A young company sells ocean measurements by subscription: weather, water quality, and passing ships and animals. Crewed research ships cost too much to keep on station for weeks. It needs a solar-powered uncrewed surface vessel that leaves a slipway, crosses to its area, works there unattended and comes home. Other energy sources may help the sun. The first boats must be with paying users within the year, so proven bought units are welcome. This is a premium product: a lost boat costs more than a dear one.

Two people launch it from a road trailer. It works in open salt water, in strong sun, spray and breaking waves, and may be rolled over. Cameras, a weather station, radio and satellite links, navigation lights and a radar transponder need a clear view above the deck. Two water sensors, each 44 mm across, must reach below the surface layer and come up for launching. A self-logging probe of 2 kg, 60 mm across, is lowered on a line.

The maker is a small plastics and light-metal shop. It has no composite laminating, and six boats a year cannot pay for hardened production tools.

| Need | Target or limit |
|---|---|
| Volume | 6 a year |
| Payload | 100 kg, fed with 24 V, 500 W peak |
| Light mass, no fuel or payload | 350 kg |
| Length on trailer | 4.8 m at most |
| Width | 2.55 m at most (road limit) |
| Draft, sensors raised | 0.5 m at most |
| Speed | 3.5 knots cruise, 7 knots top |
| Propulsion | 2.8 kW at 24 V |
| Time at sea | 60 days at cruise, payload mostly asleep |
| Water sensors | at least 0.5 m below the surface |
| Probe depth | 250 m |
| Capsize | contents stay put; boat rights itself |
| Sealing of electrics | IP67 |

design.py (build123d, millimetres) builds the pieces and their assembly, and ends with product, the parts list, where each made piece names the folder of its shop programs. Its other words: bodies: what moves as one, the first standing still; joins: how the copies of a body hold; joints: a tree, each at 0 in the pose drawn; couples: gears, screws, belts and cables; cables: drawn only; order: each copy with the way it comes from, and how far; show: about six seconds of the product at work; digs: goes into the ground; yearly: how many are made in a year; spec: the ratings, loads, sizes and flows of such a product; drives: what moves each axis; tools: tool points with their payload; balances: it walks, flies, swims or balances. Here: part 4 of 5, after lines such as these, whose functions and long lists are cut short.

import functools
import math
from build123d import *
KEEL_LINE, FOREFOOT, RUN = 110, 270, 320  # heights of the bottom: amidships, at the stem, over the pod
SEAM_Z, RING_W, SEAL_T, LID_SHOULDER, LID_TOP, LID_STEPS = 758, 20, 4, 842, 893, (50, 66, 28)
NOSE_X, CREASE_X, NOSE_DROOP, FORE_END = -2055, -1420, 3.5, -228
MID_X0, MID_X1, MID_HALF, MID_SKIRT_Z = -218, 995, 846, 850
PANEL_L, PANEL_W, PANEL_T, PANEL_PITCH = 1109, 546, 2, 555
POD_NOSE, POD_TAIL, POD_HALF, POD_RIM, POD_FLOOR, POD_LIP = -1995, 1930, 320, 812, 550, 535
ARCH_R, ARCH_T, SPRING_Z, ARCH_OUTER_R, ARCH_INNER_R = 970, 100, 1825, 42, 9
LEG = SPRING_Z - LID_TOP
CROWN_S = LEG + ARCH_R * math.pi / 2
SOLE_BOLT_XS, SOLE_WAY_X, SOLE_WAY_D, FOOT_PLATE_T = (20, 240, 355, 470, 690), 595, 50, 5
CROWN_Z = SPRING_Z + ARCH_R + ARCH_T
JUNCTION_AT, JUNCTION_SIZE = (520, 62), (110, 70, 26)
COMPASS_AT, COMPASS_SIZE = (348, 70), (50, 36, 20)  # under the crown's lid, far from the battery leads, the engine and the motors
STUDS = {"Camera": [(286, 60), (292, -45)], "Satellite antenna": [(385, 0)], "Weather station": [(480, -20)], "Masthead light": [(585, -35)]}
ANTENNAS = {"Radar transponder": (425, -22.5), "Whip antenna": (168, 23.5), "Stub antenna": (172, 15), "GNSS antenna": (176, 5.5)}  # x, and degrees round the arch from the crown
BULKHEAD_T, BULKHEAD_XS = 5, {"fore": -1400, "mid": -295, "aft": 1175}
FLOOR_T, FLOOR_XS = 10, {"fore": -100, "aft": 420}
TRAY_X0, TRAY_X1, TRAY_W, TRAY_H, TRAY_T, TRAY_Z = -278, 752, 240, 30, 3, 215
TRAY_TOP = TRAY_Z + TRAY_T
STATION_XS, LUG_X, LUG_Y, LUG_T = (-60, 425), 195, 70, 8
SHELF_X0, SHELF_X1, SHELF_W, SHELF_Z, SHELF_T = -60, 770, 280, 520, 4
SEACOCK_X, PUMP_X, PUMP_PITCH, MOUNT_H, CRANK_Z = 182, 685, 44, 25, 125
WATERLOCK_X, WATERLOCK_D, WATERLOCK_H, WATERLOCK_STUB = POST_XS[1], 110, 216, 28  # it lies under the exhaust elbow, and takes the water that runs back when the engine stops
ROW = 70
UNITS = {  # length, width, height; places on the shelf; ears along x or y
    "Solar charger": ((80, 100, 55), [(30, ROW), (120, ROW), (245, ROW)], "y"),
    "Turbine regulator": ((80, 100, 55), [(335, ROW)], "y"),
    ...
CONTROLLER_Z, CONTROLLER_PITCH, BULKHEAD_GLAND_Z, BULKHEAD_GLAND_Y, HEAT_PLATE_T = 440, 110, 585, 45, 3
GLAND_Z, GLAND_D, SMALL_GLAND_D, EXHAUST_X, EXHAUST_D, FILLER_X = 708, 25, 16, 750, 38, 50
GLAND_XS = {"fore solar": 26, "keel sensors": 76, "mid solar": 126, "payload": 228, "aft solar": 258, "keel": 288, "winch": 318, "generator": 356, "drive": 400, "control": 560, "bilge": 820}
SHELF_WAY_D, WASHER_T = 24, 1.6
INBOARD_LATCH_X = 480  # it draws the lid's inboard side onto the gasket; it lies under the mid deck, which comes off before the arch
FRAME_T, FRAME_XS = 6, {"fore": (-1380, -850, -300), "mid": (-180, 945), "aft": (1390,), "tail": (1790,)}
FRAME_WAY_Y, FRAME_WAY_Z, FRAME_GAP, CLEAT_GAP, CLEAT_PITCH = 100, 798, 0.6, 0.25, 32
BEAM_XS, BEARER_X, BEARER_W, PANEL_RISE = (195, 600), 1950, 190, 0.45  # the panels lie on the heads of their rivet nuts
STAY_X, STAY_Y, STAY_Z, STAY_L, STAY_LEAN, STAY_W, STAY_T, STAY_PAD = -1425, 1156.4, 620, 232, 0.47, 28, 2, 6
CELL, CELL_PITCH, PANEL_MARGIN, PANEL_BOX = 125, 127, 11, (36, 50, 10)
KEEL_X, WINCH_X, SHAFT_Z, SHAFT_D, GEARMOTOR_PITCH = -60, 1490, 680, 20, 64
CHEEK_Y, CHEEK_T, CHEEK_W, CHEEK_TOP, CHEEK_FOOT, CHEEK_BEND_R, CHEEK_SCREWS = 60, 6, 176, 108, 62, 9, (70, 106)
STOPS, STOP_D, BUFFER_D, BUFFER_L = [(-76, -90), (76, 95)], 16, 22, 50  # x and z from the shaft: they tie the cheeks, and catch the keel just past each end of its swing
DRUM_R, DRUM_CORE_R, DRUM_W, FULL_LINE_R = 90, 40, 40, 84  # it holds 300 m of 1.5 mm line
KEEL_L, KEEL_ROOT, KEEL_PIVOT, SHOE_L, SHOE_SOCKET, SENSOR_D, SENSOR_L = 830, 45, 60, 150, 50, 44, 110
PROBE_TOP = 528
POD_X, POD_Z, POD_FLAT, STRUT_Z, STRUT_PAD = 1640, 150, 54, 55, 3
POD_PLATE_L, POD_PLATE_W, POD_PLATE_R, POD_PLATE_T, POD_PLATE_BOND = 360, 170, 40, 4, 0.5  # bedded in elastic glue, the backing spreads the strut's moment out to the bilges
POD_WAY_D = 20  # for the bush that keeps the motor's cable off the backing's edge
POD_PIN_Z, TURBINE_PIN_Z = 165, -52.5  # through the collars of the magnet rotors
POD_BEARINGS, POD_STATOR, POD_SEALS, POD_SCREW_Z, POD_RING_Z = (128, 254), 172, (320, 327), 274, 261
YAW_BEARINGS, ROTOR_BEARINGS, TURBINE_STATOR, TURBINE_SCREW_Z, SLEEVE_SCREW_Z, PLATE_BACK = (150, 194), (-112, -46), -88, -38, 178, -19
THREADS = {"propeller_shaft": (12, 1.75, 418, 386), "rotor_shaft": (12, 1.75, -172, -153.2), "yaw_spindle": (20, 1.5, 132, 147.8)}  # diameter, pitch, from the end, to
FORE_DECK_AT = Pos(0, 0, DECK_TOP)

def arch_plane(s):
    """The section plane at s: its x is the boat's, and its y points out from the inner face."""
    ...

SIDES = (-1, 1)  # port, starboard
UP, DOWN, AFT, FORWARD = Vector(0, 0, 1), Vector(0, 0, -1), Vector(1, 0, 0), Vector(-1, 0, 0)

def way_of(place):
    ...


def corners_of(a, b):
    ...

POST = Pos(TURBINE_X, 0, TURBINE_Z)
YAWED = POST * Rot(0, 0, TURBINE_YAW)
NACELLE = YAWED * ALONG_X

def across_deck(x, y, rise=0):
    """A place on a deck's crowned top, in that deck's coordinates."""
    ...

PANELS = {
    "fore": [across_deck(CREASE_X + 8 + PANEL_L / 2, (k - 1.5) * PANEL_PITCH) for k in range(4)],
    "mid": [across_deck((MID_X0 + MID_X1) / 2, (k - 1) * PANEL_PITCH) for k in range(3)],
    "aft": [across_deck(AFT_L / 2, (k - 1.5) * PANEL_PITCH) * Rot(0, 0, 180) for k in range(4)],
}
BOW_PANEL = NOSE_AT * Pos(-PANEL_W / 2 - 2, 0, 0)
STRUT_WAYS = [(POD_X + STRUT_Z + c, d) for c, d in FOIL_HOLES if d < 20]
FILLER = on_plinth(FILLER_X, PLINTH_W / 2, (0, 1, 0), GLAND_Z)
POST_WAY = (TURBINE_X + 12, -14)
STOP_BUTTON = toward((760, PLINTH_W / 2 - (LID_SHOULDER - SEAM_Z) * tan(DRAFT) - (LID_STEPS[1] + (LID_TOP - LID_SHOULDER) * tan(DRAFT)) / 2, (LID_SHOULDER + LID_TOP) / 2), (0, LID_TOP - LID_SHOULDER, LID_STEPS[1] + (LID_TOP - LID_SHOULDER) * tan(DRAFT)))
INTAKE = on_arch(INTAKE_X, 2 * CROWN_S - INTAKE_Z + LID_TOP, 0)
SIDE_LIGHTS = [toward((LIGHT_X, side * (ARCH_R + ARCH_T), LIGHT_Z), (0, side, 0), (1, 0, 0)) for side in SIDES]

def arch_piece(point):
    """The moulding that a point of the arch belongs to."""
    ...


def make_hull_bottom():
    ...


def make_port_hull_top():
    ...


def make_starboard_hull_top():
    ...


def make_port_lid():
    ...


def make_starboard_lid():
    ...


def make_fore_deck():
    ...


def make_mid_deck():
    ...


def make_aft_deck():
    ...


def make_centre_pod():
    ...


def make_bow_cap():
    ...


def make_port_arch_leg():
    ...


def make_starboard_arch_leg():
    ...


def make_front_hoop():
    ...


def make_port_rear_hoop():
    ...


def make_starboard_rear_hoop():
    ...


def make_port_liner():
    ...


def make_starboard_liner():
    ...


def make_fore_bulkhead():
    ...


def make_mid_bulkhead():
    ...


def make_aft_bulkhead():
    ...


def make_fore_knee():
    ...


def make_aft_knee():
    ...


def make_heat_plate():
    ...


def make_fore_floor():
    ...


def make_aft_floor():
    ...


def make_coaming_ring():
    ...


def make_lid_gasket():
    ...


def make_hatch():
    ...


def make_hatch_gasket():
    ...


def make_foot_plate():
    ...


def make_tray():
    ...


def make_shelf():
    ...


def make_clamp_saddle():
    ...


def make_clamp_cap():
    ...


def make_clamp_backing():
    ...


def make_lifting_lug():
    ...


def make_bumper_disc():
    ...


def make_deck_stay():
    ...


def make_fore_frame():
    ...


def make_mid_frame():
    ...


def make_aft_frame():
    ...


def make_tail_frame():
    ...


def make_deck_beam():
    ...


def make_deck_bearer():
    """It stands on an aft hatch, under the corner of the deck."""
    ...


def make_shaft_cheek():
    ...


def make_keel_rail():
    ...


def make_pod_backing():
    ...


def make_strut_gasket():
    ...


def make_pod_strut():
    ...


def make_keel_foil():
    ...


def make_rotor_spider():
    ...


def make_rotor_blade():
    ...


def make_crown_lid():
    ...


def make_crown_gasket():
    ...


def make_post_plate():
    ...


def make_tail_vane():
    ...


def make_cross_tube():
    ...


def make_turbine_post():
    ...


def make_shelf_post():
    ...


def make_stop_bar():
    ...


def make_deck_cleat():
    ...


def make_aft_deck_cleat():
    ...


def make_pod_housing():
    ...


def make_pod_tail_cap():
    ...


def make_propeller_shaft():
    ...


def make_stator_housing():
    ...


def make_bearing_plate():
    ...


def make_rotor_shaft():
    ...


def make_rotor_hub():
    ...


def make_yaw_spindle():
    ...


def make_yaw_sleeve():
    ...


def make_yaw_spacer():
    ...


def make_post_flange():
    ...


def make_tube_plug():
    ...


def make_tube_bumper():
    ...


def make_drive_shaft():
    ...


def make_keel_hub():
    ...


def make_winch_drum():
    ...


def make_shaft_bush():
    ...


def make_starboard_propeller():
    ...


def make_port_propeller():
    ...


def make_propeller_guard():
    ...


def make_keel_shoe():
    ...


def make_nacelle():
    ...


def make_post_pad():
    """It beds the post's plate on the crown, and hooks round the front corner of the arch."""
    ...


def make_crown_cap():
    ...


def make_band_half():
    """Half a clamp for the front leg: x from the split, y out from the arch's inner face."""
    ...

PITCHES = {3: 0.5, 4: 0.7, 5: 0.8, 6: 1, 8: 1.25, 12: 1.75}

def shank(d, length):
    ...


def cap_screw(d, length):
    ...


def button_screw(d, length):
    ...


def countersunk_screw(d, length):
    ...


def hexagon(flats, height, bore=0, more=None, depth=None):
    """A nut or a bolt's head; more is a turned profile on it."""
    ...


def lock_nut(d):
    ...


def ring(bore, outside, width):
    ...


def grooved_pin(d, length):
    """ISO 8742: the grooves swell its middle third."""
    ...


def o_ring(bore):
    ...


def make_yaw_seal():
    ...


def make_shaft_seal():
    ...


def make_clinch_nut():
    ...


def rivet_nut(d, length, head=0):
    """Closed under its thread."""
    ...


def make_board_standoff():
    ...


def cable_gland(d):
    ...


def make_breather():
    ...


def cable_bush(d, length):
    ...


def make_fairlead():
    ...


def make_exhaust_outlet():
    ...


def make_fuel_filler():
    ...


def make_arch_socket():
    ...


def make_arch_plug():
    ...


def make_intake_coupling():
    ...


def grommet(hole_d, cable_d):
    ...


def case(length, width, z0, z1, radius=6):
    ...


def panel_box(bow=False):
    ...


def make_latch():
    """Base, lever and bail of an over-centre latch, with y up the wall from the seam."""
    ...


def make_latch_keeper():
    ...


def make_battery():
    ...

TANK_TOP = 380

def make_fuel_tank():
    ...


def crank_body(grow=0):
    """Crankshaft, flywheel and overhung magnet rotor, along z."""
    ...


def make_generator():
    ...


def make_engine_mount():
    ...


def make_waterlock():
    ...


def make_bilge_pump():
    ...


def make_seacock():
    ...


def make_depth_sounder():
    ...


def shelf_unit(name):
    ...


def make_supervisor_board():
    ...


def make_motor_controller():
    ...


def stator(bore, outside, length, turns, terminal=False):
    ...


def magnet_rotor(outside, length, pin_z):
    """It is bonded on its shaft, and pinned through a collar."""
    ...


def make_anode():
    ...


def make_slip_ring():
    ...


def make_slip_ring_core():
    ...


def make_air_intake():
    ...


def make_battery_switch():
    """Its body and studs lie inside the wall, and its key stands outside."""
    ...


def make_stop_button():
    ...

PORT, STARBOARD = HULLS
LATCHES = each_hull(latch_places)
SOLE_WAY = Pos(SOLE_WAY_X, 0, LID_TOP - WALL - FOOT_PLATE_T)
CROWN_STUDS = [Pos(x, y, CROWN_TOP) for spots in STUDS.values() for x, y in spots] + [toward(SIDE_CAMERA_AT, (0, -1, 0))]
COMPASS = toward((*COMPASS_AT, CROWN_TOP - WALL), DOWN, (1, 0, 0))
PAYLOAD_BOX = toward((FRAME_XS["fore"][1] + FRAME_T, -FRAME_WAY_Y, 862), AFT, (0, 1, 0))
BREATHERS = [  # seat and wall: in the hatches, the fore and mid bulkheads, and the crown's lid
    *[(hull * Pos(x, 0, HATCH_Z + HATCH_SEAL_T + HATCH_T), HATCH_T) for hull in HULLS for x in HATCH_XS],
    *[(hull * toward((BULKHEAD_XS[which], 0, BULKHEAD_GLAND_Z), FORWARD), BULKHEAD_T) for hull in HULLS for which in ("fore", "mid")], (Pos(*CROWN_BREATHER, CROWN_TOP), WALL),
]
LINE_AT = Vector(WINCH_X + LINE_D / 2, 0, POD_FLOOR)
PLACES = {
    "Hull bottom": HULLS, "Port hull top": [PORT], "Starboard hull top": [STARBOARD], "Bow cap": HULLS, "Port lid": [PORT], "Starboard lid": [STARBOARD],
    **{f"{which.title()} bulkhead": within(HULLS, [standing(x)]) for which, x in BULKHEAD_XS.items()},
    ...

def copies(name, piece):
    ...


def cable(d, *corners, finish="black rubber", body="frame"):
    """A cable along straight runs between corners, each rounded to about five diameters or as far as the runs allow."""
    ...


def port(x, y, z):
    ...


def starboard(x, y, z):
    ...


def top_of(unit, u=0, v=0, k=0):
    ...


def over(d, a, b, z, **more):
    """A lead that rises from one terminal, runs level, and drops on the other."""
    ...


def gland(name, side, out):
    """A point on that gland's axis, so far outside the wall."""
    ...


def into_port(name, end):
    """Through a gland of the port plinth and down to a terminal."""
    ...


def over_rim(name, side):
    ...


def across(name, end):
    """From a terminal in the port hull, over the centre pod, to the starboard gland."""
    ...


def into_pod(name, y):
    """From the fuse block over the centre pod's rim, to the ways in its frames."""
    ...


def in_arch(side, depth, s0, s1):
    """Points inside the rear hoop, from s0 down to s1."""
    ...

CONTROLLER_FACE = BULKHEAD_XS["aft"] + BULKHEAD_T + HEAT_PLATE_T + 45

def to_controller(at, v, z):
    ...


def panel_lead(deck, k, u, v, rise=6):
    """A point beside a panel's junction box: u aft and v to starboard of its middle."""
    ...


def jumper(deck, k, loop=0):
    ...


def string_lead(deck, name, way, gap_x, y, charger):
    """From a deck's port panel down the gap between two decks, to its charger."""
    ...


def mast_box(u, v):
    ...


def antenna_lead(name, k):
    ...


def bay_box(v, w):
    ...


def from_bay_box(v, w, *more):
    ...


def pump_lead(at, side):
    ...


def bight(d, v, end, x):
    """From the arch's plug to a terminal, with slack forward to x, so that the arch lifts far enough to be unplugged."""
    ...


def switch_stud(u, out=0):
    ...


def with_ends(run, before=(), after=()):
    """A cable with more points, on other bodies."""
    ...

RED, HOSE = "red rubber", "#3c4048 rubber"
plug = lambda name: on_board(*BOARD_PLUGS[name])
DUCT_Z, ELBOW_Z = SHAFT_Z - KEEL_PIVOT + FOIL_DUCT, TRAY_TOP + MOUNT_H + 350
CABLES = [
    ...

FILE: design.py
    cable(14, switch_stud(1), switch_stud(1, 70), port(640, -145, 630), (end := top_of("Fuse block", 88, -34)) + UP * (630 - end.Z), end, finish=RED),
    *[over(6, top_of("Solar charger", 0, -25, k), top_of("Fuse block", -88 + 18 * k, 34), 625 + 8 * k, finish=RED) for k in range(3)],
    over(8, top_of("Turbine regulator", 0, -25), top_of("Fuse block", 0, 34), 630, finish=RED),
    over(4, top_of("Fuse block", 20, 34), top_of("Turbine regulator", 12, -42), 610), over(5, top_of("Computer", 70, -20), top_of("Fuse block", -17, -10), 645),
    over(14, top_of("Fuse block", 88, -12), top_of("Contactor", 0, -18), 675, finish=RED), over(14, top_of("Contactor", 0, 16), top_of("Fuse block", 58, 4), 692, finish=RED),
    over(5, top_of("Fuse block", -88, -6), top_of("Computer", 60, -6), 630), over(5, top_of("Fuse block", 60, 38), plug("supply"), 622), over(5, top_of("Fuse block", 30, -14), top_of("Radio", -20, -40), 700),
    over(4, plug("coil"), top_of("Contactor", -18, 4), 625), over(5, top_of("Computer", 60, 30), plug("computer"), 668), over(5, top_of("Computer", 40, -30), top_of("Radio", 20, -20), 690),
    cable(16, (start := top_of("Fuse block", 40, -36)), (start.X, start.Y, 715), port(720, -ROW, 715), *to_controller(port, -1, CONTROLLER_Z)),
    cable(16, *across("drive", top_of("Fuse block", 0, 18)), gland("drive", 1, -122), starboard(880, -50, 700), starboard(990, -45, BULKHEAD_GLAND_Z), *to_controller(starboard, -1, CONTROLLER_Z)[1:]),
    cable(5, plug("port drive"), plug("port drive") + UP * 70, port(900, BULKHEAD_GLAND_Y, 610), *to_controller(port, 1, CONTROLLER_Z + 10)),
    *[cable(12, at(CONTROLLER_FACE, 0, 410), at(STRUT_WAYS[-1][0], 0, 410), at(STRUT_WAYS[-1][0], 0, POD_Z + 38), finish="#d86010 rubber") for at in (port, starboard)],
    cable(16, *across("generator", top_of("Fuse block", 0, 10)), gland("generator", 1, -142), starboard(GLAND_XS["generator"], -30, TRAY_TOP + MOUNT_H + 290)),
    cable(8, *across("control", plug("starboard")), gland("control", 1, -82), starboard(650, -90, 703), starboard(650, -90, 510), bay_box(-30, 0) + FORWARD * 200, bay_box(-30, 0)),
    cable(5, *from_bay_box(30, -20, starboard(1089, BULKHEAD_GLAND_Y, BULKHEAD_GLAND_Z), *to_controller(starboard, 1, CONTROLLER_Z + 10)[1:])),
    cable(5, *from_bay_box(30, 20, starboard(790, 60, 490), *pump_lead(starboard, 1)[::-1])),
    cable(6, *from_bay_box(0, 20, starboard(640, 40, 420), starboard(STATION_XS[1] + 121, 40, 420))),
    cable(5, *from_bay_box(0, -20, starboard(900, 40, 560), starboard(900, 40, 730), starboard(660, 60, 730), starboard(660, -40, 730), starboard(760, -30, 740), STARBOARD * STOP_BUTTON * Pos(0, 0, -120), STARBOARD * STOP_BUTTON * Pos(0, 0, -42))),
    cable(5, *pump_lead(port, 1), port(790, 60, 600), plug("pump") + UP * 62, plug("pump")),
    cable(5, port(SEACOCK_X, 0, KEEL_LINE + 50), port(SEACOCK_X, 0, 655), top_of("Computer", 70, 44) + UP * 61, top_of("Computer", 70, 44)),
    *[cable(8, *into_pod(name, FRAME_WAY_Y), (x, FRAME_WAY_Y, FRAME_WAY_Z), (x, FRAME_WAY_Y, SHAFT_Z + 72)) for name, x in (("keel", KEEL_X), ("winch", WINCH_X))],
    cable(8, *into_pod("payload", -FRAME_WAY_Y), (-560, -FRAME_WAY_Y, FRAME_WAY_Z), *[PAYLOAD_BOX * Pos(0, 0, z) for z in (140, JUNCTION_SIZE[2])]),
    with_ends(cable(6, *into_port("keel sensors", top_of("Computer", 0, 10))[::-1], over_rim("keel sensors", -1), (GLAND_XS["keel sensors"], 0, POD_RIM + 20), (KEEL_X + 20, 0, POD_RIM + 20)),
              after=[["keel", [KEEL_X - KEEL_ROOT - 28, 0, DUCT_Z + 12], [0.7, 0, -0.7]], ["keel", [KEEL_X - KEEL_ROOT, 0, DUCT_Z], [1, 0, 0]], ["keel", [KEEL_X - KEEL_ROOT + KEEL_L + 30, 0, DUCT_Z], [1, 0, 0]]]),
    {"d": 1.5, "finish": "#e8e8e0 plastic", "through": [["frame", [WINCH_X + FULL_LINE_R - 1, 0, SHAFT_Z - 16], [-0.2, 0, -0.98]], ["frame", [LINE_AT.X, 0, POD_FLOOR + 14], [0, 0, -1]], ["frame", list(LINE_AT), [0, 0, -1]], ["probe", [LINE_AT.X, 0, PROBE_TOP], [0, 0, -1]]]},
    *[jumper(deck, k, 62 * (deck == "fore" and k == 2)) for deck in PANELS for k in range(len(PANELS[deck]) - 1)],
    cable(5, FORE_DECK_AT * BOW_PANEL * panel_box(True) * Pos(0, PANEL_BOX[1] / 2, 6), FORE_DECK_AT * across_deck(-1630, -530, -3), FORE_DECK_AT * across_deck(-1540, -540, 34), FORE_DECK_AT * across_deck(-1400, -PANEL_PITCH + 20, 7), panel_lead("fore", 1, -70, -250), panel_lead("fore", 1, -70, 0), panel_lead("fore", 1, -PANEL_BOX[0] / 2, 0)),
    string_lead("fore", "fore solar", 1, (FORE_END + MID_X0) / 2, -700, 0), string_lead("mid", "mid solar", 1, MID_X1 + 6, -440, 1), string_lead("aft", "aft solar", -1, MID_X1 + 6, -620, 2),
    cable(8, POST * Pos(0, 0, 130), POST * Pos(0, 0, 400), (*POST_WAY, CROWN_Z - 300), (*POST_WAY, CROWN_Z - 52), arch_plane(CROWN_S - 110).from_local_coords((440, 38)), *in_arch(-1, 38, CROWN_S - 300, 210), port(SOLE_WAY_X, 12, LID_TOP + 110), PORT * SOLE_WAY * Pos(0, 12, 8)),
    cable(10, mast_box(0, 0), (*JUNCTION_AT, CROWN_Z - 50), arch_plane(CROWN_S - 100).from_local_coords((600, 56)), *in_arch(-1, 62, CROWN_S - 300, 210), port(SOLE_WAY_X, -12, LID_TOP + 110), PORT * SOLE_WAY * Pos(0, -12, 8)),
    bight(8, 6, top_of("Turbine regulator", 0, 20), 60), bight(10, -6, top_of("Radio", -35, -44), 200),
    over(4, plug("lights"), top_of("Radio", 30, 36), 640),
    *[cable(4, mast_box(10, side * 4), (JUNCTION_AT[0] + 10, JUNCTION_AT[1] + side * 4, CROWN_Z - 30), arch_plane(CROWN_S + side * 190).from_local_coords((620, 76)), *in_arch(side, 76, CROWN_S - 340, LEG + 140), light * Pos(0, 0, -45), light * Pos(0, 0, -14)) for side, light in zip(SIDES, SIDE_LIGHTS)],
    *[over(4, (p * Pos(0, 0, -16)).position, mast_box(-28 + 16 * k, -26), CROWN_Z + 14) for k, p in enumerate(CROWN_STUDS[:-1])],
    cable(4, CROWN_STUDS[-1] * Pos(0, 0, -16), CROWN_STUDS[-1] * Pos(0, 0, -50), mast_box(46, 0) + DOWN * 24, mast_box(46, 0)),
    over(4, (COMPASS * Pos(0, 0, COMPASS_SIZE[2])).position, mast_box(-24, 14), CROWN_Z + 8),
    *[antenna_lead(name, k) for k, name in enumerate(ANTENNAS)],
    cable(8, *[NACELLE * Pos(0, y, z) for y, z in ((-50, TURBINE_STATOR + 39), (-50, 36), (6, 36), (6, PLATE_BACK + 11))], body="nacelle"),
    cable(8, *[YAWED * Pos(x, 0, z) for x, z in ((PLATE_BACK + 6, 18), (PLATE_BACK + 6, 36), (4, 72), (4, 100))], body="nacelle"),
    cable(8, starboard(STATION_XS[0] + 120, -50, TRAY_TOP + TANK_TOP + 40), starboard(STATION_XS[0] + 120, -50, 690), starboard(300, 35, 690), starboard(300, 35, 610), starboard(STATION_XS[1] - 20, 35, 610), finish=HOSE),
    cable(28, *[STARBOARD * FILLER * Pos(0, 0, z) for z in (-20, -119)], finish=HOSE),
    over(8, starboard(STATION_XS[0] + 146, 60, TRAY_TOP + TANK_TOP + 28), starboard(STATION_XS[1] + 16, 14, TRAY_TOP + MOUNT_H + 415), 704, finish=HOSE),  # the tank breathes through the air filter
    cable(14, starboard(SEACOCK_X, 0, KEEL_LINE + 86), starboard(SEACOCK_X, 0, 300), starboard(SEACOCK_X, 40, TRAY_TOP + MOUNT_H + 235), starboard(STATION_XS[1] - 170, 40, TRAY_TOP + MOUNT_H + 235), finish=HOSE),
    cable(28, starboard(STATION_XS[1] + 155, 0, ELBOW_Z), starboard(WATERLOCK_X - WATERLOCK_STUB, 0, ELBOW_Z), starboard(WATERLOCK_X - WATERLOCK_STUB, 0, TRAY_TOP + WATERLOCK_H), finish=HOSE),
    cable(28, starboard(WATERLOCK_X + WATERLOCK_STUB, 0, TRAY_TOP + WATERLOCK_H), starboard(EXHAUST_X, 0, ELBOW_Z), *[PLACES["Exhaust outlet"][0] * Pos(0, 0, z) for z in (-72, -20)], finish=HOSE),
    cable(24, INTAKE, INTAKE * Pos(0, 0, -86), *in_arch(1, 54, 640, 210), starboard(SOLE_WAY_X, 0, LID_TOP + 110), STARBOARD * SOLE_WAY * Pos(0, 0, 36), finish=HOSE),
    cable(24, STARBOARD * SOLE_WAY * Pos(0, 0, -26), *[starboard(x, y, SEAM_Z + 10) for x, y in ((SOLE_WAY_X, 0), (400, 100), (140, 100), (140, -100), (300, -100), (STATION_XS[1] + 40, 0))], starboard(STATION_XS[1] + 40, 0, TRAY_TOP + MOUNT_H + 415), finish=HOSE),
    *[cable(14, at(PUMP_X + 66, 0, TRAY_Z - 44), at(GLAND_XS["bilge"], 0, TRAY_Z - 44), at(GLAND_XS["bilge"], -side * 100, 400), gland("bilge", side, -72), gland("bilge", side, 26), finish=HOSE) for at, side in zip((port, starboard), SIDES)],
]


# ---------------------------------------------------------------- joins and order of assembly
def of(name, *which):
    """Names of copies; all of them, if none is numbered."""
    return [f"{name}-{k}" for k in which or range(1, len(PLACES[name]) + 1)]


def share(name, k, parts=2, count=None):
    """The k-th share of a piece's copies, or of its first count copies."""
    size = (count or len(PLACES[name])) // parts
    return of(name, *range(k * size + 1, (k + 1) * size + 1))


def place_of(copy):
    name, k = copy.rsplit("-", 1)
    return PLACES[name][int(k) - 1]


def joined(how, these, those):
    these, those = ([c] if isinstance(c, str) else c for c in (these, those))
    return [[a, b, how] for a, b in (zip(these, those) if len(these) == len(those) else ((a, b) for a in these for b in those))]


def put(these, way=UP, travel=60):
    return [{"put": [these] if isinstance(these, str) else these, "from": [round(v, 5) for v in way], "travel": travel}]


def drive_in(these, travel=40, sign=1):
    """Steps for copies that come along their own z; those that point the same way share a step."""
    ways = {}
    for copy in these:
        ways.setdefault(tuple(round(sign * v, 4) + 0.0 for v in way_of(place_of(copy))), []).append(copy)
    return [step for way, same in ways.items() for step in put(same, way, travel)]


def group(name, first, *steps):
    return {"group": name, "steps": [{"put": [first]}, *[step for run in steps for step in run]]}


def bearing(kind, k):
    return of(f"{kind} bearing outer ring", k) + of(f"{kind} bearing inner ring", k)


NAMES = ("Port", "Starboard")
YAW_AFT = way_of(NACELLE)

DECK_SHARES = {"fore": (of("Deck cleat", *range(1, 13)), range(1, 5), range(1, 31), range(1, 13)), "mid": (of("Deck cleat", *range(13, 21)), range(5, 8), range(31, 49), range(13, 21)), "aft": (of("Aft deck cleat"), range(8, 12), range(49, 73), range(21, 25))}  # cleats, panels, the panels' screws, the cleats' screws
FRAMES = [c for frame in FRAME_XS for c in of(f"{frame.title()} frame")] + of("Deck beam")


def hull_joins(k):
    bottom, top, lid, one = f"Hull bottom-{k + 1}", f"{NAMES[k]} hull top-1", f"{NAMES[k]} lid-1", lambda *names: [f"{name}-{k + 1}" for name in names]
    bulkheads = one("Fore bulkhead", "Mid bulkhead", "Aft bulkhead")
    return [
        *joined("glue", bottom, [top, *bulkheads, *one("Fore floor", "Aft floor", "Bow cap", "Pod backing")]),
        *joined("glue", top, [*bulkheads, *one("Bow cap", "Coaming ring", "Fore knee", "Aft knee"), *share("Clamp backing", k)]),
        *joined("glue", one("Coaming ring", "Pod backing"), one("Lid gasket", "Backing grommet")),
        *joined("glue", lid, [f"Coaming ring-{k + 3}", *one("Foot plate")]),
        *joined("press", one("Tray"), share("Clinch nut", k)),
        *joined("crimp", top, share("Latch rivet nut", k, 4) + share("Hatch rivet nut", k)), *joined("crimp", lid, share("Latch rivet nut", k + 2, 4)),
        *joined("glue", one("Pod housing"), one("Pod stator", "Pod strut")), *joined("press", one("Propeller shaft"), one("Rotor pin", "Drive pin") + share("Pod bearing inner ring", k)), *joined("glue", one("Propeller shaft"), one("Pod rotor")),
        *joined("press", one("Pod tail cap"), share("Shaft seal", k, 2, 4)),
        *joined("glue", one("Pod housing", "Pod tail cap"), share("Pod bearing outer ring", k)),
    ]


# Every screw is set with thread lock, and with sealant where it passes a wall.
# The turbine's torque goes through three screws and a pin, not through the nut that caps its shaft.
JOINS = [
    *hull_joins(0), *hull_joins(1),
    *joined("glue", "Starboard hull top-1", ["Exhaust outlet-1", "Fuel filler-1"]), *joined("glue", ["Aft bulkhead-2", "Fore frame-2"], of("Junction box", 1, 3)),
    *joined("glue", "Centre pod-1", of("Cross tube") + FRAMES),
    *[j for k in range(2) for j in joined("glue", f"Cross tube-{k + 1}", share("Tube plug", k)) + joined("clamp", f"Cross tube-{k + 1}", [f"Clamp {half}-{2 * k + i}" for half in ("saddle", "cap") for i in (1, 2, 5, 6)])],
    *[j for deck in DECK_SHARES for j in joined("crimp", f"{deck.title()} deck-1", of("Panel rivet nut", *DECK_SHARES[deck][2]))],
    *joined("glue", of("Hatch", 2, 4), of("Deck bearer")), *joined("crimp", ["Port hull top-1", "Fore deck-1", "Starboard hull top-1", "Fore deck-1"], of("Stay rivet nut")),
    *joined("press", of("Shaft cheek"), of("Shaft bush")), *[j for k in range(2) for j in joined("press", f"Drive shaft-{k + 1}", share("Cross pin", k, 2, 4))],
    *joined("weld", "Keel foil-1", "Keel hub-1"), *joined("glue", "Keel foil-1", "Keel shoe-1"), *joined("glue", of("Stop bar"), of("Stop buffer")), *joined("glue", "Centre pod-1", of("Keel rail")),
    *joined("glue", "Keel shoe-1", ["CTD sensor-1", "Fluorometer-1"]), *joined("linked", "Winch line-1", "Winch drum-1"),
    *[j for n in NAMES for j in joined("glue", f"{n} rear hoop-1", ["Front hoop-1", f"{n} liner-1", "Crown cap-1"]) + joined("glue", "Front hoop-1", f"{n} liner-1")],
    *[j for n in NAMES for j in joined("glue", f"{n} arch leg-1", ["Front hoop-1", f"{n} rear hoop-1", f"{n} liner-1", f"{n} side light-1", f"{n} lid-1"])],
    *joined("glue", "Port rear hoop-1", "Starboard rear hoop-1"), *joined("glue", "Starboard liner-1", "Air intake-1"),
    *[[f"{arch_piece(place_of(nut).position)}-1", nut, "crimp"] for nut in of("Arch rivet nut") + of("Antenna rivet nut") + of("Pad rivet nut")],
    *joined("glue", "Crown lid-1", ["Junction box-2", "Heading sensor-1"]), *joined("glue", "Crown cap-1", of("Lead grommet")), *joined("crimp", "Crown cap-1", of("Crown rivet nut")),
    *joined("glue", of("Foot plate") + of("Shelf"), ["Arch socket-1", "Intake coupling-1", "Shelf grommet-1"]),
    *joined("glue", "Post pad-1", ["Front hoop-1", "Port rear hoop-1", "Starboard rear hoop-1", "Post plate-1"]), *joined("glue", "Port rear hoop-1", "Post grommet-1"), *joined("glue", "Post plate-1", "Post flange-1"),
    *joined("glue", "Turbine post-1", ["Post flange-1", "Yaw spindle-1"]), *joined("glue", "Yaw sleeve-1", "Yaw seal-1"),
    *joined("glue", "Yaw spindle-1", "Slip ring core-1"), *joined("glue", "Nacelle-1", "Slip ring-1"), *joined("glue", "Yaw sleeve-1", of("Yaw bearing outer ring")),
    *joined("glue", "Stator housing-1", ["Turbine stator-1", "Rotor bearing outer ring-1"]), *joined("press", "Stator housing-1", "Shaft seal-5"), *joined("glue", "Bearing plate-1", ["Rectifier-1", "Rotor bearing outer ring-2"]),
    *joined("press", "Rotor shaft-1", ["Rotor pin-3", "Cross pin-5", *of("Rotor bearing inner ring")]), *joined("glue", "Rotor shaft-1", "Turbine magnet rotor-1"),
]


def pod_steps(k):
    n, name = k + 1, NAMES[k].lower()
    return [
        group(f"{name} pod shaft", f"Propeller shaft-{n}", put(f"Pod rotor-{n}", AFT, 280), drive_in([f"Rotor pin-{n}"], 60), put(bearing("Pod", 2 * k + 1), FORWARD, 20), put(bearing("Pod", 2 * n), AFT, 180)),
        group(f"{name} pod tail", f"Pod tail cap-{n}", put(f"Pod O ring-{n}", FORWARD, 20), *[put(seal, AFT, 25) for seal in share("Shaft seal", k, 2, 4)]),
        group(f"{name} pod", f"Pod housing-{n}", put(f"Pod stator-{n}", AFT, 160), put(f"@{name} pod shaft", AFT, 170), put(f"@{name} pod tail", AFT, 180), put(f"Propeller guard-{n}", AFT, 180), drive_in(share("Pod screw", k), 25),
              put(f"Drive pin-{n}", (0, 1, 0), 30), put(f"{NAMES[k]} propeller-1", AFT, 100), put(f"Shaft washer-{n}", AFT, 40), put(f"Propeller nut-{n}", AFT, 40), put(f"Anode-{n}", AFT, 30), put(f"Pod strut-{n}"), put(f"Strut gasket-{n}")),
    ]


def gland_steps(k, in_bulkhead):
    pairs = [*zip(of("Cable gland"), of("Gland nut")), *zip(of("Small gland"), of("Small gland nut"))]
    here = lambda at: (at.Y > 0) == k and (at.X > BULKHEAD_XS["aft"]) == in_bulkhead
    return [step for gland, nut in pairs if here(place_of(gland).position) for step in drive_in([gland], 25) + drive_in([nut], 20)]


def breather_steps(*which):
    return drive_in(of("Breather", *which), 25) + drive_in(of("Breather nut", *which), 20)


def hull_steps(k):
    n, name = k + 1, NAMES[k].lower()
    if k == 0:
        load = [put(of("Battery"), UP, 100), drive_in(of("Foot screw", *range(1, 9))), put(of("Shelf post"), UP, 320), drive_in(share("Shelf screw", 0)), put("Shelf-1"), put("Shelf grommet-1"), drive_in(share("Shelf screw", 1)),
                put([c for unit in UNITS for c in of(unit)], UP, 100), drive_in(of("Unit screw"), 90), drive_in(of("Board standoff"), 90), put("Supervisor board-1", UP, 90), drive_in(of("Board screw"), 90)]
    else:
        load = [put("Waterlock-1"), drive_in(of("Waterlock screw")), drive_in(of("Engine mount")), put("Fuel tank-1", UP, 100), put(["Generator-1", "Generator crank-1"], UP, 450), drive_in(of("Foot screw", *range(9, 17)))]
    return [
        *[group(f"hatch {i}", f"Hatch-{i}", breather_steps(i)) for i in (2 * k + 1, 2 * n)],
        *[group(f"{name} {which} floor", f"{which.title()} floor-{n}", put(share("Tray cleat", i, 4), AFT), drive_in(share("Floor washer", i, 4)), drive_in(share("Floor screw", i, 4))) for i, which in enumerate(FLOOR_XS, 2 * k)],
        group(f"{name} tray", f"Tray-{n}", drive_in(share("Clinch nut", k), 15), put(f"Bilge pump-{n}", DOWN), drive_in(share("Pump screw", k)),
              *[put(f"@{name} {which} floor", DOWN) + drive_in(share("Tray screw", i, 4)) for i, which in enumerate(FLOOR_XS, 2 * k)], *load),
        group(f"{name} aft bulkhead", f"Aft bulkhead-{n}", put(f"Heat plate-{n}", AFT), put(f"Motor controller-{n}", AFT), drive_in(share("Controller washer", k)), drive_in(share("Controller screw", k)), gland_steps(k, True), *[put("Junction box-1", FORWARD)] * k),
        group(f"{name} hull top", f"{NAMES[k]} hull top-1", put(share("Clamp backing", k), DOWN, 180), put([f"Fore knee-{n}", f"Aft knee-{n}"], DOWN, 180), drive_in(share("Latch rivet nut", k, 4), 25), drive_in(share("Hatch rivet nut", k), 25), gland_steps(k, False),
              drive_in(["Exhaust outlet-1", "Fuel filler-1"]) if k else drive_in(["Battery switch-1"], 50, -1) + drive_in(["Battery switch nut-1"], 45), put(f"Coaming ring-{n}"), put(f"Lid gasket-{n}")),
        group(f"{name} hull", f"Hull bottom-{n}", put(["Depth sounder-1", "Seacock-1"][k], DOWN, 100), drive_in([of("Gland nut")[k - 3]], 100),
              put([f"{piece}-{n}" for piece in ("Fore bulkhead", "Mid bulkhead", "Pod backing")], UP, 420), put(f"Backing grommet-{n}", UP, 200), breather_steps(2 * k + 5, 2 * k + 6), put(f"@{name} aft bulkhead", UP, 300), put(f"@{name} pod", DOWN, 60), drive_in(share("Strut bolt", k), 170),
              put(f"@{name} tray", UP, 400), put(f"@{name} hull top", UP, 300), put(f"Bow cap-{n}", FORWARD, 350), put(share("Hatch gasket", k)), put(f"@hatch {2 * k + 1}"), put(f"@hatch {2 * n}"), drive_in(share("Hatch screw", k)), put(f"Deck bearer-{n}"), put(share("Clamp saddle", k)), drive_in(share("Saddle bolt", k), 90)),
    ]


def shaft_steps(k, name, wheel, *more):
    n = k + 1
    return [
        group(f"{name} far cheek", f"Shaft cheek-{2 * n}", put(f"Shaft bush-{2 * n}", (0, 1, 0), 20)),
        group(f"{name} drive", f"Shaft cheek-{2 * k + 1}", put(f"Shaft bush-{2 * k + 1}", (0, -1, 0), 20), put([f"{name.title()} motor-1", f"{name.title()} motor output-1"], (0, 1, 0), 70), drive_in(share("Gearmotor screw", k)),
              put(f"Drive shaft-{n}", (0, -1, 0), 120), put(f"Cross pin-{2 * n}", FORWARD, 70), put(wheel, (0, -1, 0), 140), put(f"Cross pin-{2 * k + 1}", FORWARD, 100), put(f"@{name} far cheek", (0, -1, 0), 30), *more),
    ]


def deck_steps(deck):
    cleats, panels, screws, numbers = DECK_SHARES[deck]
    return group(f"{deck} deck", f"{deck.title()} deck-1", put(cleats, DOWN, 120), drive_in(of("Deck screw", *[2 * k - i for k in numbers for i in (1, 0)]), 20), drive_in(of("Panel rivet nut", *screws), 20),
                 put(of("Solar panel", *panels)), *[put("Bow solar panel-1")] * (deck == "fore"), drive_in(of("Panel screw", *screws), 20))


def cleat_steps(*which):
    return drive_in(of("Cleat washer", *which), 30) + drive_in(of("Cleat screw", *which), 30)


def latch_steps(k):
    """An inboard latch comes in over the deck frames and down beside its plinth."""
    pair, place = [f"Latch-{k}", f"Latch keeper-{k}"], LATCHES[k - 1]
    if abs(place.position.X - INBOARD_LATCH_X) > 1:
        return put(pair, way_of(place), 25)
    return [{"put": pair, "path": [[round(60 * v, 3) for v in way_of(place)], [0, 0, 300], [-2700, 0, 0]]}]


def lid_steps(k):
    return group(f"{NAMES[k].lower()} lid", f"{NAMES[k]} lid-1", put(f"Foot plate-{k + 1}", DOWN, 140), *[put(fitting, DOWN, 140) for fitting in (("Arch socket-1", "Arch plug-1"), ("Intake coupling-1",))[k]], drive_in(share("Latch rivet nut", k + 2, 4), 25), *[drive_in(["Stop button-1"], 60) + drive_in(["Stop button nut-1"], 45)] * k, put(f"Coaming ring-{k + 3}", DOWN))


ORDER = [
    *[step for k in range(2) for step in pod_steps(k) + hull_steps(k)],
    group("keel", "Keel foil-1", put("Keel hub-1", (0, 1, 0), 90), put("Keel shoe-1", AFT), put(["CTD sensor-1", "Fluorometer-1"], AFT, 80)),
    group("drum", "Winch drum-1", [{"put": ["Winch line-1"], "in_place": "wound"}]),
    *[group(f"stop {k}", f"Stop bar-{k}", put(f"Stop buffer-{k}", (0, 1, 0), 90)) for k in (1, 2)],
    *shaft_steps(0, "keel", "@keel", put("@stop 1", FORWARD), put("@stop 2"), drive_in(of("Stop screw"), 20)), *shaft_steps(1, "winch", "@drum"),
    group("centre body", "Centre pod-1", drive_in(of("Fairlead")), drive_in(of("Gland nut")[-1:]), put(["@keel drive"], UP, 280), put(["@winch drive"], UP, 280), put(of("Keel rail"), DOWN), drive_in(of("Rail screw")), drive_in(of("Cheek washer")), drive_in(of("Cheek screw")), put(FRAMES, UP, 280), put("Junction box-3", AFT), put(of("Cross tube"), (0, -1, 0), 1520),
          *[drive_in(of(piece), travel) for piece, travel in (("Tube plug", 45), ("Lifting lug", 20), ("Tube bumper", 20), ("Bumper disc", 20), ("Bumper bolt", 60))]),
    *[deck_steps(deck) for deck in DECK_SHARES], lid_steps(0), lid_steps(1),
    group("turbine shaft", "Rotor shaft-1", put("Turbine magnet rotor-1", YAW_AFT, 70), drive_in(["Rotor pin-3"], 60), put(bearing("Rotor", 1), -YAW_AFT, 80), put(bearing("Rotor", 2), YAW_AFT, 20)),
    group("bearing plate", "Bearing plate-1", put("Stator O ring-1", -YAW_AFT, 12), put("Nacelle O ring-1", YAW_AFT, 12), put("Rectifier-1", YAW_AFT, 20)),
    group("generator head", "Stator housing-1", put("Turbine stator-1", YAW_AFT, 80), put("@turbine shaft", YAW_AFT, 150), put("Shaft seal-5", -YAW_AFT), put("@bearing plate", YAW_AFT, 30),
          put("Rotor hub-1", -YAW_AFT), drive_in(["Cross pin-5"], 90)),
    group("rotor", "Rotor spider-1", drive_in(of("Rotor blade"), 20, -1), drive_in(of("Blade bolt")), drive_in(of("Blade nut"), 20)),
    group("yaw sleeve", "Yaw sleeve-1", put(bearing("Yaw", 2), UP, 20), put("Yaw spacer-1", DOWN), put(bearing("Yaw", 1), DOWN, 20), put("Neck O ring-1", DOWN, 25), put("Yaw seal-1", UP, 10)),
    group("yaw unit", "Yaw spindle-1", put("@yaw sleeve", DOWN, 90), put("Yaw washer-1", DOWN, 30), put("Yaw nut-1", DOWN, 30), put(["Slip ring-1", "Slip ring core-1"], DOWN, 30)),
    group("turbine", "Nacelle-1", put("@generator head", -YAW_AFT), drive_in(of("Nacelle screw")), put("@yaw unit", UP, 120), drive_in(of("Neck screw")), put("Turbine post-1", UP), put("Post flange-1", UP), drive_in(of("Post screw")),
          put("Tail vane-1", YAW_AFT, 120), drive_in(of("Vane screw"), 50), drive_in(of("Vane nut"), 20)),
    group("crown lid", "Crown lid-1", *[drive_in(of(name), 25) for name in STUDS], drive_in(of("Stud nut")[:-1], 20), breather_steps(len(BREATHERS)), put(["Junction box-2", "Heading sensor-1"], DOWN, 30)),
    group("crown", "Crown cap-1", drive_in(of("Side camera"), 25), drive_in(of("Stud nut")[-1:], 20), drive_in(of("Lead grommet"), 10, -1), drive_in(of("Crown rivet nut"), 20)),
    group("arch", "Port rear hoop-1", put("Starboard rear hoop-1", (0, 1, 0)), put("Front hoop-1", FORWARD), put(["Port arch leg-1", "Starboard arch leg-1"], DOWN),
          put("Port liner-1", (0, 0.7071, -0.7071)), put("Starboard liner-1", (0, -0.7071, -0.7071)), drive_in(of("Arch rivet nut") + of("Antenna rivet nut") + of("Pad rivet nut"), 30), put(["@port lid"], DOWN), put(["@starboard lid"], DOWN), drive_in(of("Sole bolt"), 150),
          drive_in(["Port side light-1", "Starboard side light-1", "Air intake-1"]), put(of("Band half", 1), AFT, 70), [{"put": ["Band half-3"], "turn": {"at": [0, 0, SPRING_Z], "axis": [1, 0, 0], "angle": 20}, "path": [[62, 0, 0], [0, -170, -107]]}], put(of("Band half", 2, 4), FORWARD, 80), drive_in(of("Band screw"), 50), drive_in(of("Band nut"), 15),
          put("@crown"), put("Crown gasket-1"), put("@crown lid"), drive_in(of("Crown screw"), 90), *[drive_in(of(name), 20) for name in ANTENNAS], drive_in(of("Antenna screw"), 15), put("Post grommet-1", DOWN), put("Post pad-1", DOWN), put("Post plate-1", DOWN), drive_in(of("Pad screw"), 50), put("@turbine", DOWN), drive_in(of("Post bolt"), 50),
          put("@rotor", -YAW_AFT), drive_in(of("Spider screw")), put("Shaft washer-3", -YAW_AFT, 30), drive_in(["Rotor nut-1"])),
    {"put": ["@port hull"]}, *put("@centre body", UP, 300), *put("@starboard hull", DOWN, 300), *put(of("Clamp cap"), UP, 80), *drive_in(of("Clamp bolt"), 90),
    {"put": ["Profiling probe-1"], "from": [0, 0, -1], "travel": 60},
    *put("@arch", UP, 200),
    *[step for k in range(1, len(LATCHES) + 1) for step in latch_steps(k)], *drive_in(of("Latch screw"), 25),
    {"put": ["@mid deck"], "path": [[0, 0, 160], [-3300, 0, 0]]}, *cleat_steps(*DECK_SHARES["mid"][3]),
    {"put": ["@fore deck"], "path": [[0, 0, 160]]}, {"put": ["@aft deck"], "path": [[0, 0, 160]]}, *cleat_steps(*DECK_SHARES["fore"][3], *DECK_SHARES["aft"][3]),
    *drive_in(of("Stay rivet nut"), 30), *drive_in(of("Stay pad"), 20), *drive_in(of("Deck stay"), 20), *drive_in(of("Stay screw"), 30),
]

YELLOW, GREY, ANODISED, SOLAR = "#f0a010 paint", "#9a9c9e plastic", "#1c1c1e aluminium", "#4c5468 plastic"
AL_SHEET, AL_BAR, STAINLESS = "aluminium 5052-H32", "aluminium 6061-T6", "stainless steel 316"


def made(folder, material, finish):
    entry = {"folder": folder, "material": material, "finish": finish}
    if folder in THREADS:
        d, pitch, start, end = THREADS[folder]
        entry["threads"] = [{**threaded(d, (0, 0, start), (0, 0, end)), "pitch": pitch}]
    return entry


def a4(standard):
    return {"bought": standard, "material": STAINLESS, "finish": "stainless steel"}


def unit(name, grams, finish, *threads, **more):
    return {"bought": name, "grams": grams, "finish": finish, **({"threads": list(threads)} if threads else {}), **more}


def threaded(d, start, end):
    return {"male": True, "d": d, "pitch": PITCHES.get(d, 1.5), "from": start, "to": end}


def tapped(d, start, end):
    return {**threaded(d, start, end), "male": False}


def hinge(name, on, place, **more):
    return {"name": name, "type": "hinge", "on": on, "moves": name, "at": list(place.position), "axis": list(way_of(place)), **more}


STUD = threaded(16, (0, 0, 0), (0, 0, -16))
GEARMOTOR_TAPS = [tapped(6, (u, v, CHEEK_Y + CHEEK_T), (u, v, CHEEK_Y + CHEEK_T + 14)) for u, v in corners_of(GEARMOTOR_PITCH / 2, GEARMOTOR_PITCH / 2)]


if __name__ == "__main__":
    assembly = Compound(children=[
        *copies("Hull bottom", make_hull_bottom()),  # Hull bottom
        *copies("Port hull top", make_port_hull_top()),  # Port hull top
        *copies("Starboard hull top", make_starboard_hull_top()),  # Starboard hull top
        *copies("Bow cap", make_bow_cap()),  # Bow cap
        *copies("Port lid", make_port_lid()),  # Port lid
        *copies("Starboard lid", make_starboard_lid()),  # Starboard lid
        *copies("Fore bulkhead", make_fore_bulkhead()),  # Fore bulkhead
        *copies("Mid bulkhead", make_mid_bulkhead()),  # Mid bulkhead
        *copies("Aft bulkhead", make_aft_bulkhead()),  # Aft bulkhead
        *copies("Fore floor", make_fore_floor()),  # Fore floor
        *copies("Aft floor", make_aft_floor()),  # Aft floor
        *copies("Fore knee", make_fore_knee()),  # Fore knee
        *copies("Aft knee", make_aft_knee()),  # Aft knee
        *copies("Heat plate", make_heat_plate()),  # Heat plate
        *copies("Coaming ring", make_coaming_ring()),  # Coaming ring
        *copies("Lid gasket", make_lid_gasket()),  # Lid gasket
        *copies("Hatch", make_hatch()),  # Hatch
        *copies("Hatch gasket", make_hatch_gasket()),  # Hatch gasket
        *copies("Tray", make_tray()),  # Tray
        *copies("Shelf post", make_shelf_post()),  # Shelf post
        *copies("Shelf", make_shelf()),  # Shelf
        *copies("Supervisor board", make_supervisor_board()),  # Supervisor board
        *copies("Pod housing", make_pod_housing()),  # Pod housing
        *copies("Pod tail cap", make_pod_tail_cap()),  # Pod tail cap
        *copies("Propeller shaft", make_propeller_shaft()),  # Propeller shaft
        *copies("Propeller guard", make_propeller_guard()),  # Propeller guard
        *copies("Port propeller", make_port_propeller()),  # Port propeller
        *copies("Starboard propeller", make_starboard_propeller()),  # Starboard propeller
        *copies("Pod strut", make_pod_strut()),  # Pod strut
        *copies("Strut gasket", make_strut_gasket()),  # Strut gasket
        *copies("Pod backing", make_pod_backing()),  # Pod backing
        *copies("Cross tube", make_cross_tube()),  # Cross tube
        *copies("Clamp saddle", make_clamp_saddle()),  # Clamp saddle
        *copies("Clamp cap", make_clamp_cap()),  # Clamp cap
        *copies("Clamp backing", make_clamp_backing()),  # Clamp backing
        *copies("Tube plug", make_tube_plug()),  # Tube plug
        *copies("Lifting lug", make_lifting_lug()),  # Lifting lug
        *copies("Tube bumper", make_tube_bumper()),  # Tube bumper
        *copies("Bumper disc", make_bumper_disc()),  # Bumper disc
        *copies("Centre pod", make_centre_pod()),  # Centre pod
        *copies("Fore frame", make_fore_frame()),  # Fore frame
        *copies("Mid frame", make_mid_frame()),  # Mid frame
        *copies("Aft frame", make_aft_frame()),  # Aft frame
        *copies("Tail frame", make_tail_frame()),  # Tail frame
        *copies("Deck beam", make_deck_beam()),  # Deck beam
        *copies("Deck bearer", make_deck_bearer()),  # Deck bearer
        *copies("Fore deck", make_fore_deck()),  # Fore deck
        *copies("Mid deck", make_mid_deck()),  # Mid deck
        *copies("Aft deck", make_aft_deck()),  # Aft deck
        *copies("Deck cleat", make_deck_cleat()),  # Deck cleat
        *copies("Aft deck cleat", make_aft_deck_cleat()),  # Aft deck cleat
        *copies("Deck stay", make_deck_stay()),  # Deck stay
        *copies("Shaft cheek", make_shaft_cheek()),  # Shaft cheek
        *copies("Shaft bush", make_shaft_bush()),  # Shaft bush
        *copies("Drive shaft", make_drive_shaft()),  # Drive shaft
        *copies("Keel rail", make_keel_rail()),  # Keel rail
        *copies("Stop bar", make_stop_bar()),  # Stop bar
        *copies("Keel hub", make_keel_hub()),  # Keel hub
        *copies("Keel foil", make_keel_foil()),  # Keel foil
        *copies("Keel shoe", make_keel_shoe()),  # Keel shoe
        *copies("Winch drum", make_winch_drum()),  # Winch drum
        *copies("Port arch leg", make_port_arch_leg()),  # Port arch leg
        *copies("Starboard arch leg", make_starboard_arch_leg()),  # Starboard arch leg
        *copies("Front hoop", make_front_hoop()),  # Front hoop
        *copies("Port rear hoop", make_port_rear_hoop()),  # Port rear hoop
        *copies("Starboard rear hoop", make_starboard_rear_hoop()),  # Starboard rear hoop
        *copies("Port liner", make_port_liner()),  # Port liner
        *copies("Starboard liner", make_starboard_liner()),  # Starboard liner
        *copies("Crown cap", make_crown_cap()),  # Crown cap
        *copies("Crown lid", make_crown_lid()),  # Crown lid
        *copies("Crown gasket", make_crown_gasket()),  # Crown gasket
        *copies("Foot plate", make_foot_plate()),  # Foot plate
        *copies("Band half", make_band_half()),  # Band half
        *copies("Post pad", make_post_pad()),  # Post pad
        *copies("Post plate", make_post_plate()),  # Post plate
        *copies("Post flange", make_post_flange()),  # Post flange
        *copies("Turbine post", make_turbine_post()),  # Turbine post
        *copies("Yaw spindle", make_yaw_spindle()),  # Yaw spindle
        *copies("Yaw spacer", make_yaw_spacer()),  # Yaw spacer
        *copies("Yaw sleeve", make_yaw_sleeve()),  # Yaw sleeve
        *copies("Nacelle", make_nacelle()),  # Nacelle
        *copies("Stator housing", make_stator_housing()),  # Stator housing
        *copies("Bearing plate", make_bearing_plate()),  # Bearing plate
        *copies("Rotor shaft", make_rotor_shaft()),  # Rotor shaft
        *copies("Rotor hub", make_rotor_hub()),  # Rotor hub
        *copies("Rotor spider", make_rotor_spider()),  # Rotor spider
        *copies("Rotor blade", make_rotor_blade()),  # Rotor blade
        *copies("Tail vane", make_tail_vane()),  # Tail vane
        *copies("Tray cleat", make_deck_cleat()),  # Tray cleat
        *copies("Tray screw", button_screw(4, 10)),  # Tray screw
        *copies("Floor screw", cap_screw(6, 20)),  # Floor screw
        *copies("Waterlock screw", button_screw(6, 16)),  # Waterlock screw
        *copies("Pad screw", countersunk_screw(6, 35)),  # Pad screw
        *copies("Crown screw", button_screw(5, 16)),  # Crown screw
        *copies("Hatch screw", button_screw(5, 16)),  # Hatch screw
        *copies("Panel screw", button_screw(4, 10)),  # Panel screw
        *copies("Deck screw", countersunk_screw(4, 12)),  # Deck screw
        *copies("Stay screw", button_screw(5, 16)),  # Stay screw
        *copies("Antenna screw", button_screw(5, 12)),  # Antenna screw
        *copies("Latch screw", button_screw(6, 16)),  # Latch screw
        *copies("Pump screw", button_screw(6, 12)),  # Pump screw
        *copies("Foot screw", cap_screw(6, 16)),  # Foot screw
        *copies("Shelf screw", button_screw(6, 16)),  # Shelf screw
        *copies("Unit screw", cap_screw(4, 8)),  # Unit screw
        *copies("Board screw", cap_screw(3, 8)),  # Board screw
        *copies("Controller screw", button_screw(6, 20)),  # Controller screw
        *copies("Pod screw", button_screw(5, 20)),  # Pod screw
        *copies("Strut bolt", cap_screw(8, 140)),  # Strut bolt
        *copies("Clamp bolt", cap_screw(8, 35)),  # Clamp bolt
        *copies("Saddle bolt", cap_screw(8, 30)),  # Saddle bolt
        *copies("Bumper bolt", hexagon(18, 7.5, 0, shank(12, 45) + [(0, 0)])),  # Bumper bolt
        *copies("Cleat screw", cap_screw(6, 20)),  # Cleat screw
        *copies("Rail screw", button_screw(6, 20)),  # Rail screw
        *copies("Stop screw", button_screw(6, 16)),  # Stop screw
        *copies("Stop buffer", ring(STOP_D, BUFFER_D, BUFFER_L)),  # Stop buffer
        *copies("Cheek screw", button_screw(6, 12)),  # Cheek screw
        *copies("Gearmotor screw", button_screw(6, 16)),  # Gearmotor screw
        *copies("Sole bolt", cap_screw(8, 25)),  # Sole bolt
        *copies("Band screw", cap_screw(6, 35)),  # Band screw
        *copies("Post bolt", cap_screw(8, 20)),  # Post bolt
        *copies("Post screw", button_screw(6, 12)),  # Post screw
        *copies("Nacelle screw", button_screw(5, 20)),  # Nacelle screw
        *copies("Neck screw", button_screw(5, 16)),  # Neck screw
        *copies("Spider screw", button_screw(6, 16)),  # Spider screw
        *copies("Blade bolt", button_screw(8, 25)),  # Blade bolt
        *copies("Vane screw", cap_screw(6, 40)),  # Vane screw
        *copies("Band nut", lock_nut(6)),  # Band nut
        *copies("Vane nut", lock_nut(6)),  # Vane nut
        *copies("Blade nut", lock_nut(8)),  # Blade nut
        *copies("Propeller nut", lock_nut(12)),  # Propeller nut
        *copies("Rotor nut", hexagon(18, 9.6, 12, [(0, 9.6), (8.55, 9.6), (8.55, 15.45), (0, 24, 8.55)], 14.4)),  # Rotor nut
        *copies("Yaw nut", hexagon(30, 10, 20)),  # Yaw nut
        *copies("Stud nut", hexagon(24, 8, 16)),  # Stud nut
        *copies("Shaft washer", ring(13, 24, 2.5)),  # Shaft washer
        *copies("Drive pin", grooved_pin(5, 32)),  # Drive pin
        *copies("Rotor pin", grooved_pin(6, 40)),  # Rotor pin
        *copies("Cross pin", grooved_pin(6, 40)),  # Cross pin
        *copies("Clinch nut", make_clinch_nut()),  # Clinch nut
        *copies("Pod bearing outer ring", ring(27.6, 42, 12)),  # Pod bearing outer ring
        *copies("Pod bearing inner ring", ring(20, 27, 12)),  # Pod bearing inner ring
        *copies("Rotor bearing outer ring", ring(27.6, 42, 12)),  # Rotor bearing outer ring
        *copies("Rotor bearing inner ring", ring(20, 27, 12)),  # Rotor bearing inner ring
        *copies("Yaw bearing outer ring", ring(32.6, 47, 12)),  # Yaw bearing outer ring
        *copies("Yaw bearing inner ring", ring(25, 32, 12)),  # Yaw bearing inner ring
        *copies("Pod O ring", o_ring(99)),  # Pod O ring
        *copies("Stator O ring", o_ring(123)),  # Stator O ring
        *copies("Nacelle O ring", o_ring(136)),  # Nacelle O ring
        *copies("Neck O ring", o_ring(60)),  # Neck O ring
        *copies("Yaw seal", make_yaw_seal()),  # Yaw seal
        *copies("Shaft seal", make_shaft_seal()),  # Shaft seal
        *copies("Yaw washer", ring(20.5, 31, 3)),  # Yaw washer
        *copies("Stay pad", ring(5.3, 16, STAY_PAD)),  # Stay pad
        *copies("Panel rivet nut", rivet_nut(4, 10, PANEL_RISE - 0.03)),  # Panel rivet nut
        *copies("Latch rivet nut", rivet_nut(6, 15)),  # Latch rivet nut
        *copies("Pad rivet nut", rivet_nut(6, 15)),  # Pad rivet nut
        *copies("Arch rivet nut", rivet_nut(8, 18)),  # Arch rivet nut
        *copies("Board standoff", make_board_standoff()),  # Board standoff
        *copies("Latch", make_latch()),  # Latch
        *copies("Latch keeper", make_latch_keeper()),  # Latch keeper
        *copies("Cable gland", cable_gland(GLAND_D)),  # Cable gland
        *copies("Small gland", cable_gland(SMALL_GLAND_D)),  # Small gland
        *copies("Small gland nut", hexagon(22, 5, SMALL_GLAND_D)),  # Small gland nut
        *copies("Breather", make_breather()),  # Breather
        *copies("Breather nut", hexagon(22, 5, SMALL_GLAND_D)),  # Breather nut
        *copies("Arch socket", make_arch_socket()),  # Arch socket
        *copies("Arch plug", make_arch_plug()),  # Arch plug
        *copies("Intake coupling", make_intake_coupling()),  # Intake coupling
        *copies("Lead grommet", grommet(7, 4)),  # Lead grommet
        *copies("Post grommet", grommet(12, 8)),  # Post grommet
        *copies("Shelf grommet", cable_bush(SHELF_WAY_D, SHELF_T + 1)),  # Shelf grommet
        *copies("Backing grommet", cable_bush(POD_WAY_D, POD_PLATE_T)),  # Backing grommet
        *copies("Controller washer", ring(6.4, 18, WASHER_T)),  # Controller washer
        *copies("Cleat washer", ring(6.4, 18, WASHER_T)),  # Cleat washer
        *copies("Floor washer", ring(6.4, 18, WASHER_T)),  # Floor washer
        *copies("Cheek washer", ring(6.4, 18, WASHER_T)),  # Cheek washer
        *copies("Hatch rivet nut", rivet_nut(5, 12)),  # Hatch rivet nut
        *copies("Antenna rivet nut", rivet_nut(5, 12)),  # Antenna rivet nut
        *copies("Crown rivet nut", rivet_nut(5, 12)),  # Crown rivet nut
        *copies("Stay rivet nut", rivet_nut(5, 12)),  # Stay rivet nut
        *copies("Gland nut", hexagon(32, 6, GLAND_D)),  # Gland nut
        *copies("Fairlead", make_fairlead()),  # Fairlead
        *copies("Exhaust outlet", make_exhaust_outlet()),  # Exhaust outlet
        *copies("Waterlock", make_waterlock()),  # Waterlock
        *copies("Fuel filler", make_fuel_filler()),  # Fuel filler
        *copies("Air intake", make_air_intake()),  # Air intake
        *copies("Seacock", make_seacock()),  # Seacock
        *copies("Depth sounder", make_depth_sounder()),  # Depth sounder
        *copies("Bilge pump", make_bilge_pump()),  # Bilge pump
        *copies("Battery", make_battery()),  # Battery
        *copies("Fuel tank", make_fuel_tank()),  # Fuel tank
        *copies("Engine mount", make_engine_mount()),  # Engine mount
        *copies("Generator", make_generator()),  # Generator
        *copies("Generator crank", crank_body()),  # Generator crank
        *copies("Solar charger", shelf_unit("Solar charger")),  # Solar charger
        *copies("Turbine regulator", shelf_unit("Turbine regulator")),  # Turbine regulator
        *copies("Computer", shelf_unit("Computer")),  # Computer
        *copies("Fuse block", shelf_unit("Fuse block")),  # Fuse block
        *copies("Contactor", shelf_unit("Contactor")),  # Contactor
        *copies("Radio", shelf_unit("Radio")),  # Radio
        *copies("Motor controller", make_motor_controller()),  # Motor controller
        *copies("Junction box", case(*JUNCTION_SIZE[:2], 0, JUNCTION_SIZE[2])),  # Junction box
        *copies("Heading sensor", case(*COMPASS_SIZE[:2], 0, COMPASS_SIZE[2])),  # Heading sensor
        *copies("Stop button", make_stop_button()),  # Stop button
        *copies("Stop button nut", hexagon(28, 6, 22)),  # Stop button nut
        *copies("Battery switch", make_battery_switch()),  # Battery switch
        *copies("Battery switch nut", hexagon(28, 6, 22)),  # Battery switch nut
        *copies("Pod stator", stator(66, 104, 70, 10, True)),  # Pod stator
        *copies("Pod rotor", magnet_rotor(64.6, 70, POD_PIN_Z - POD_STATOR)),  # Pod rotor
        *copies("Anode", make_anode()),  # Anode
        *copies("Turbine stator", stator(92, 128, 30, 9)),  # Turbine stator
        *copies("Turbine magnet rotor", magnet_rotor(90.4, 30, TURBINE_PIN_Z - TURBINE_STATOR)),  # Turbine magnet rotor
        *copies("Rectifier", case(36, 36, 0, 11, 3)),  # Rectifier
        *copies("Slip ring", make_slip_ring()),  # Slip ring
        *copies("Slip ring core", make_slip_ring_core()),  # Slip ring core
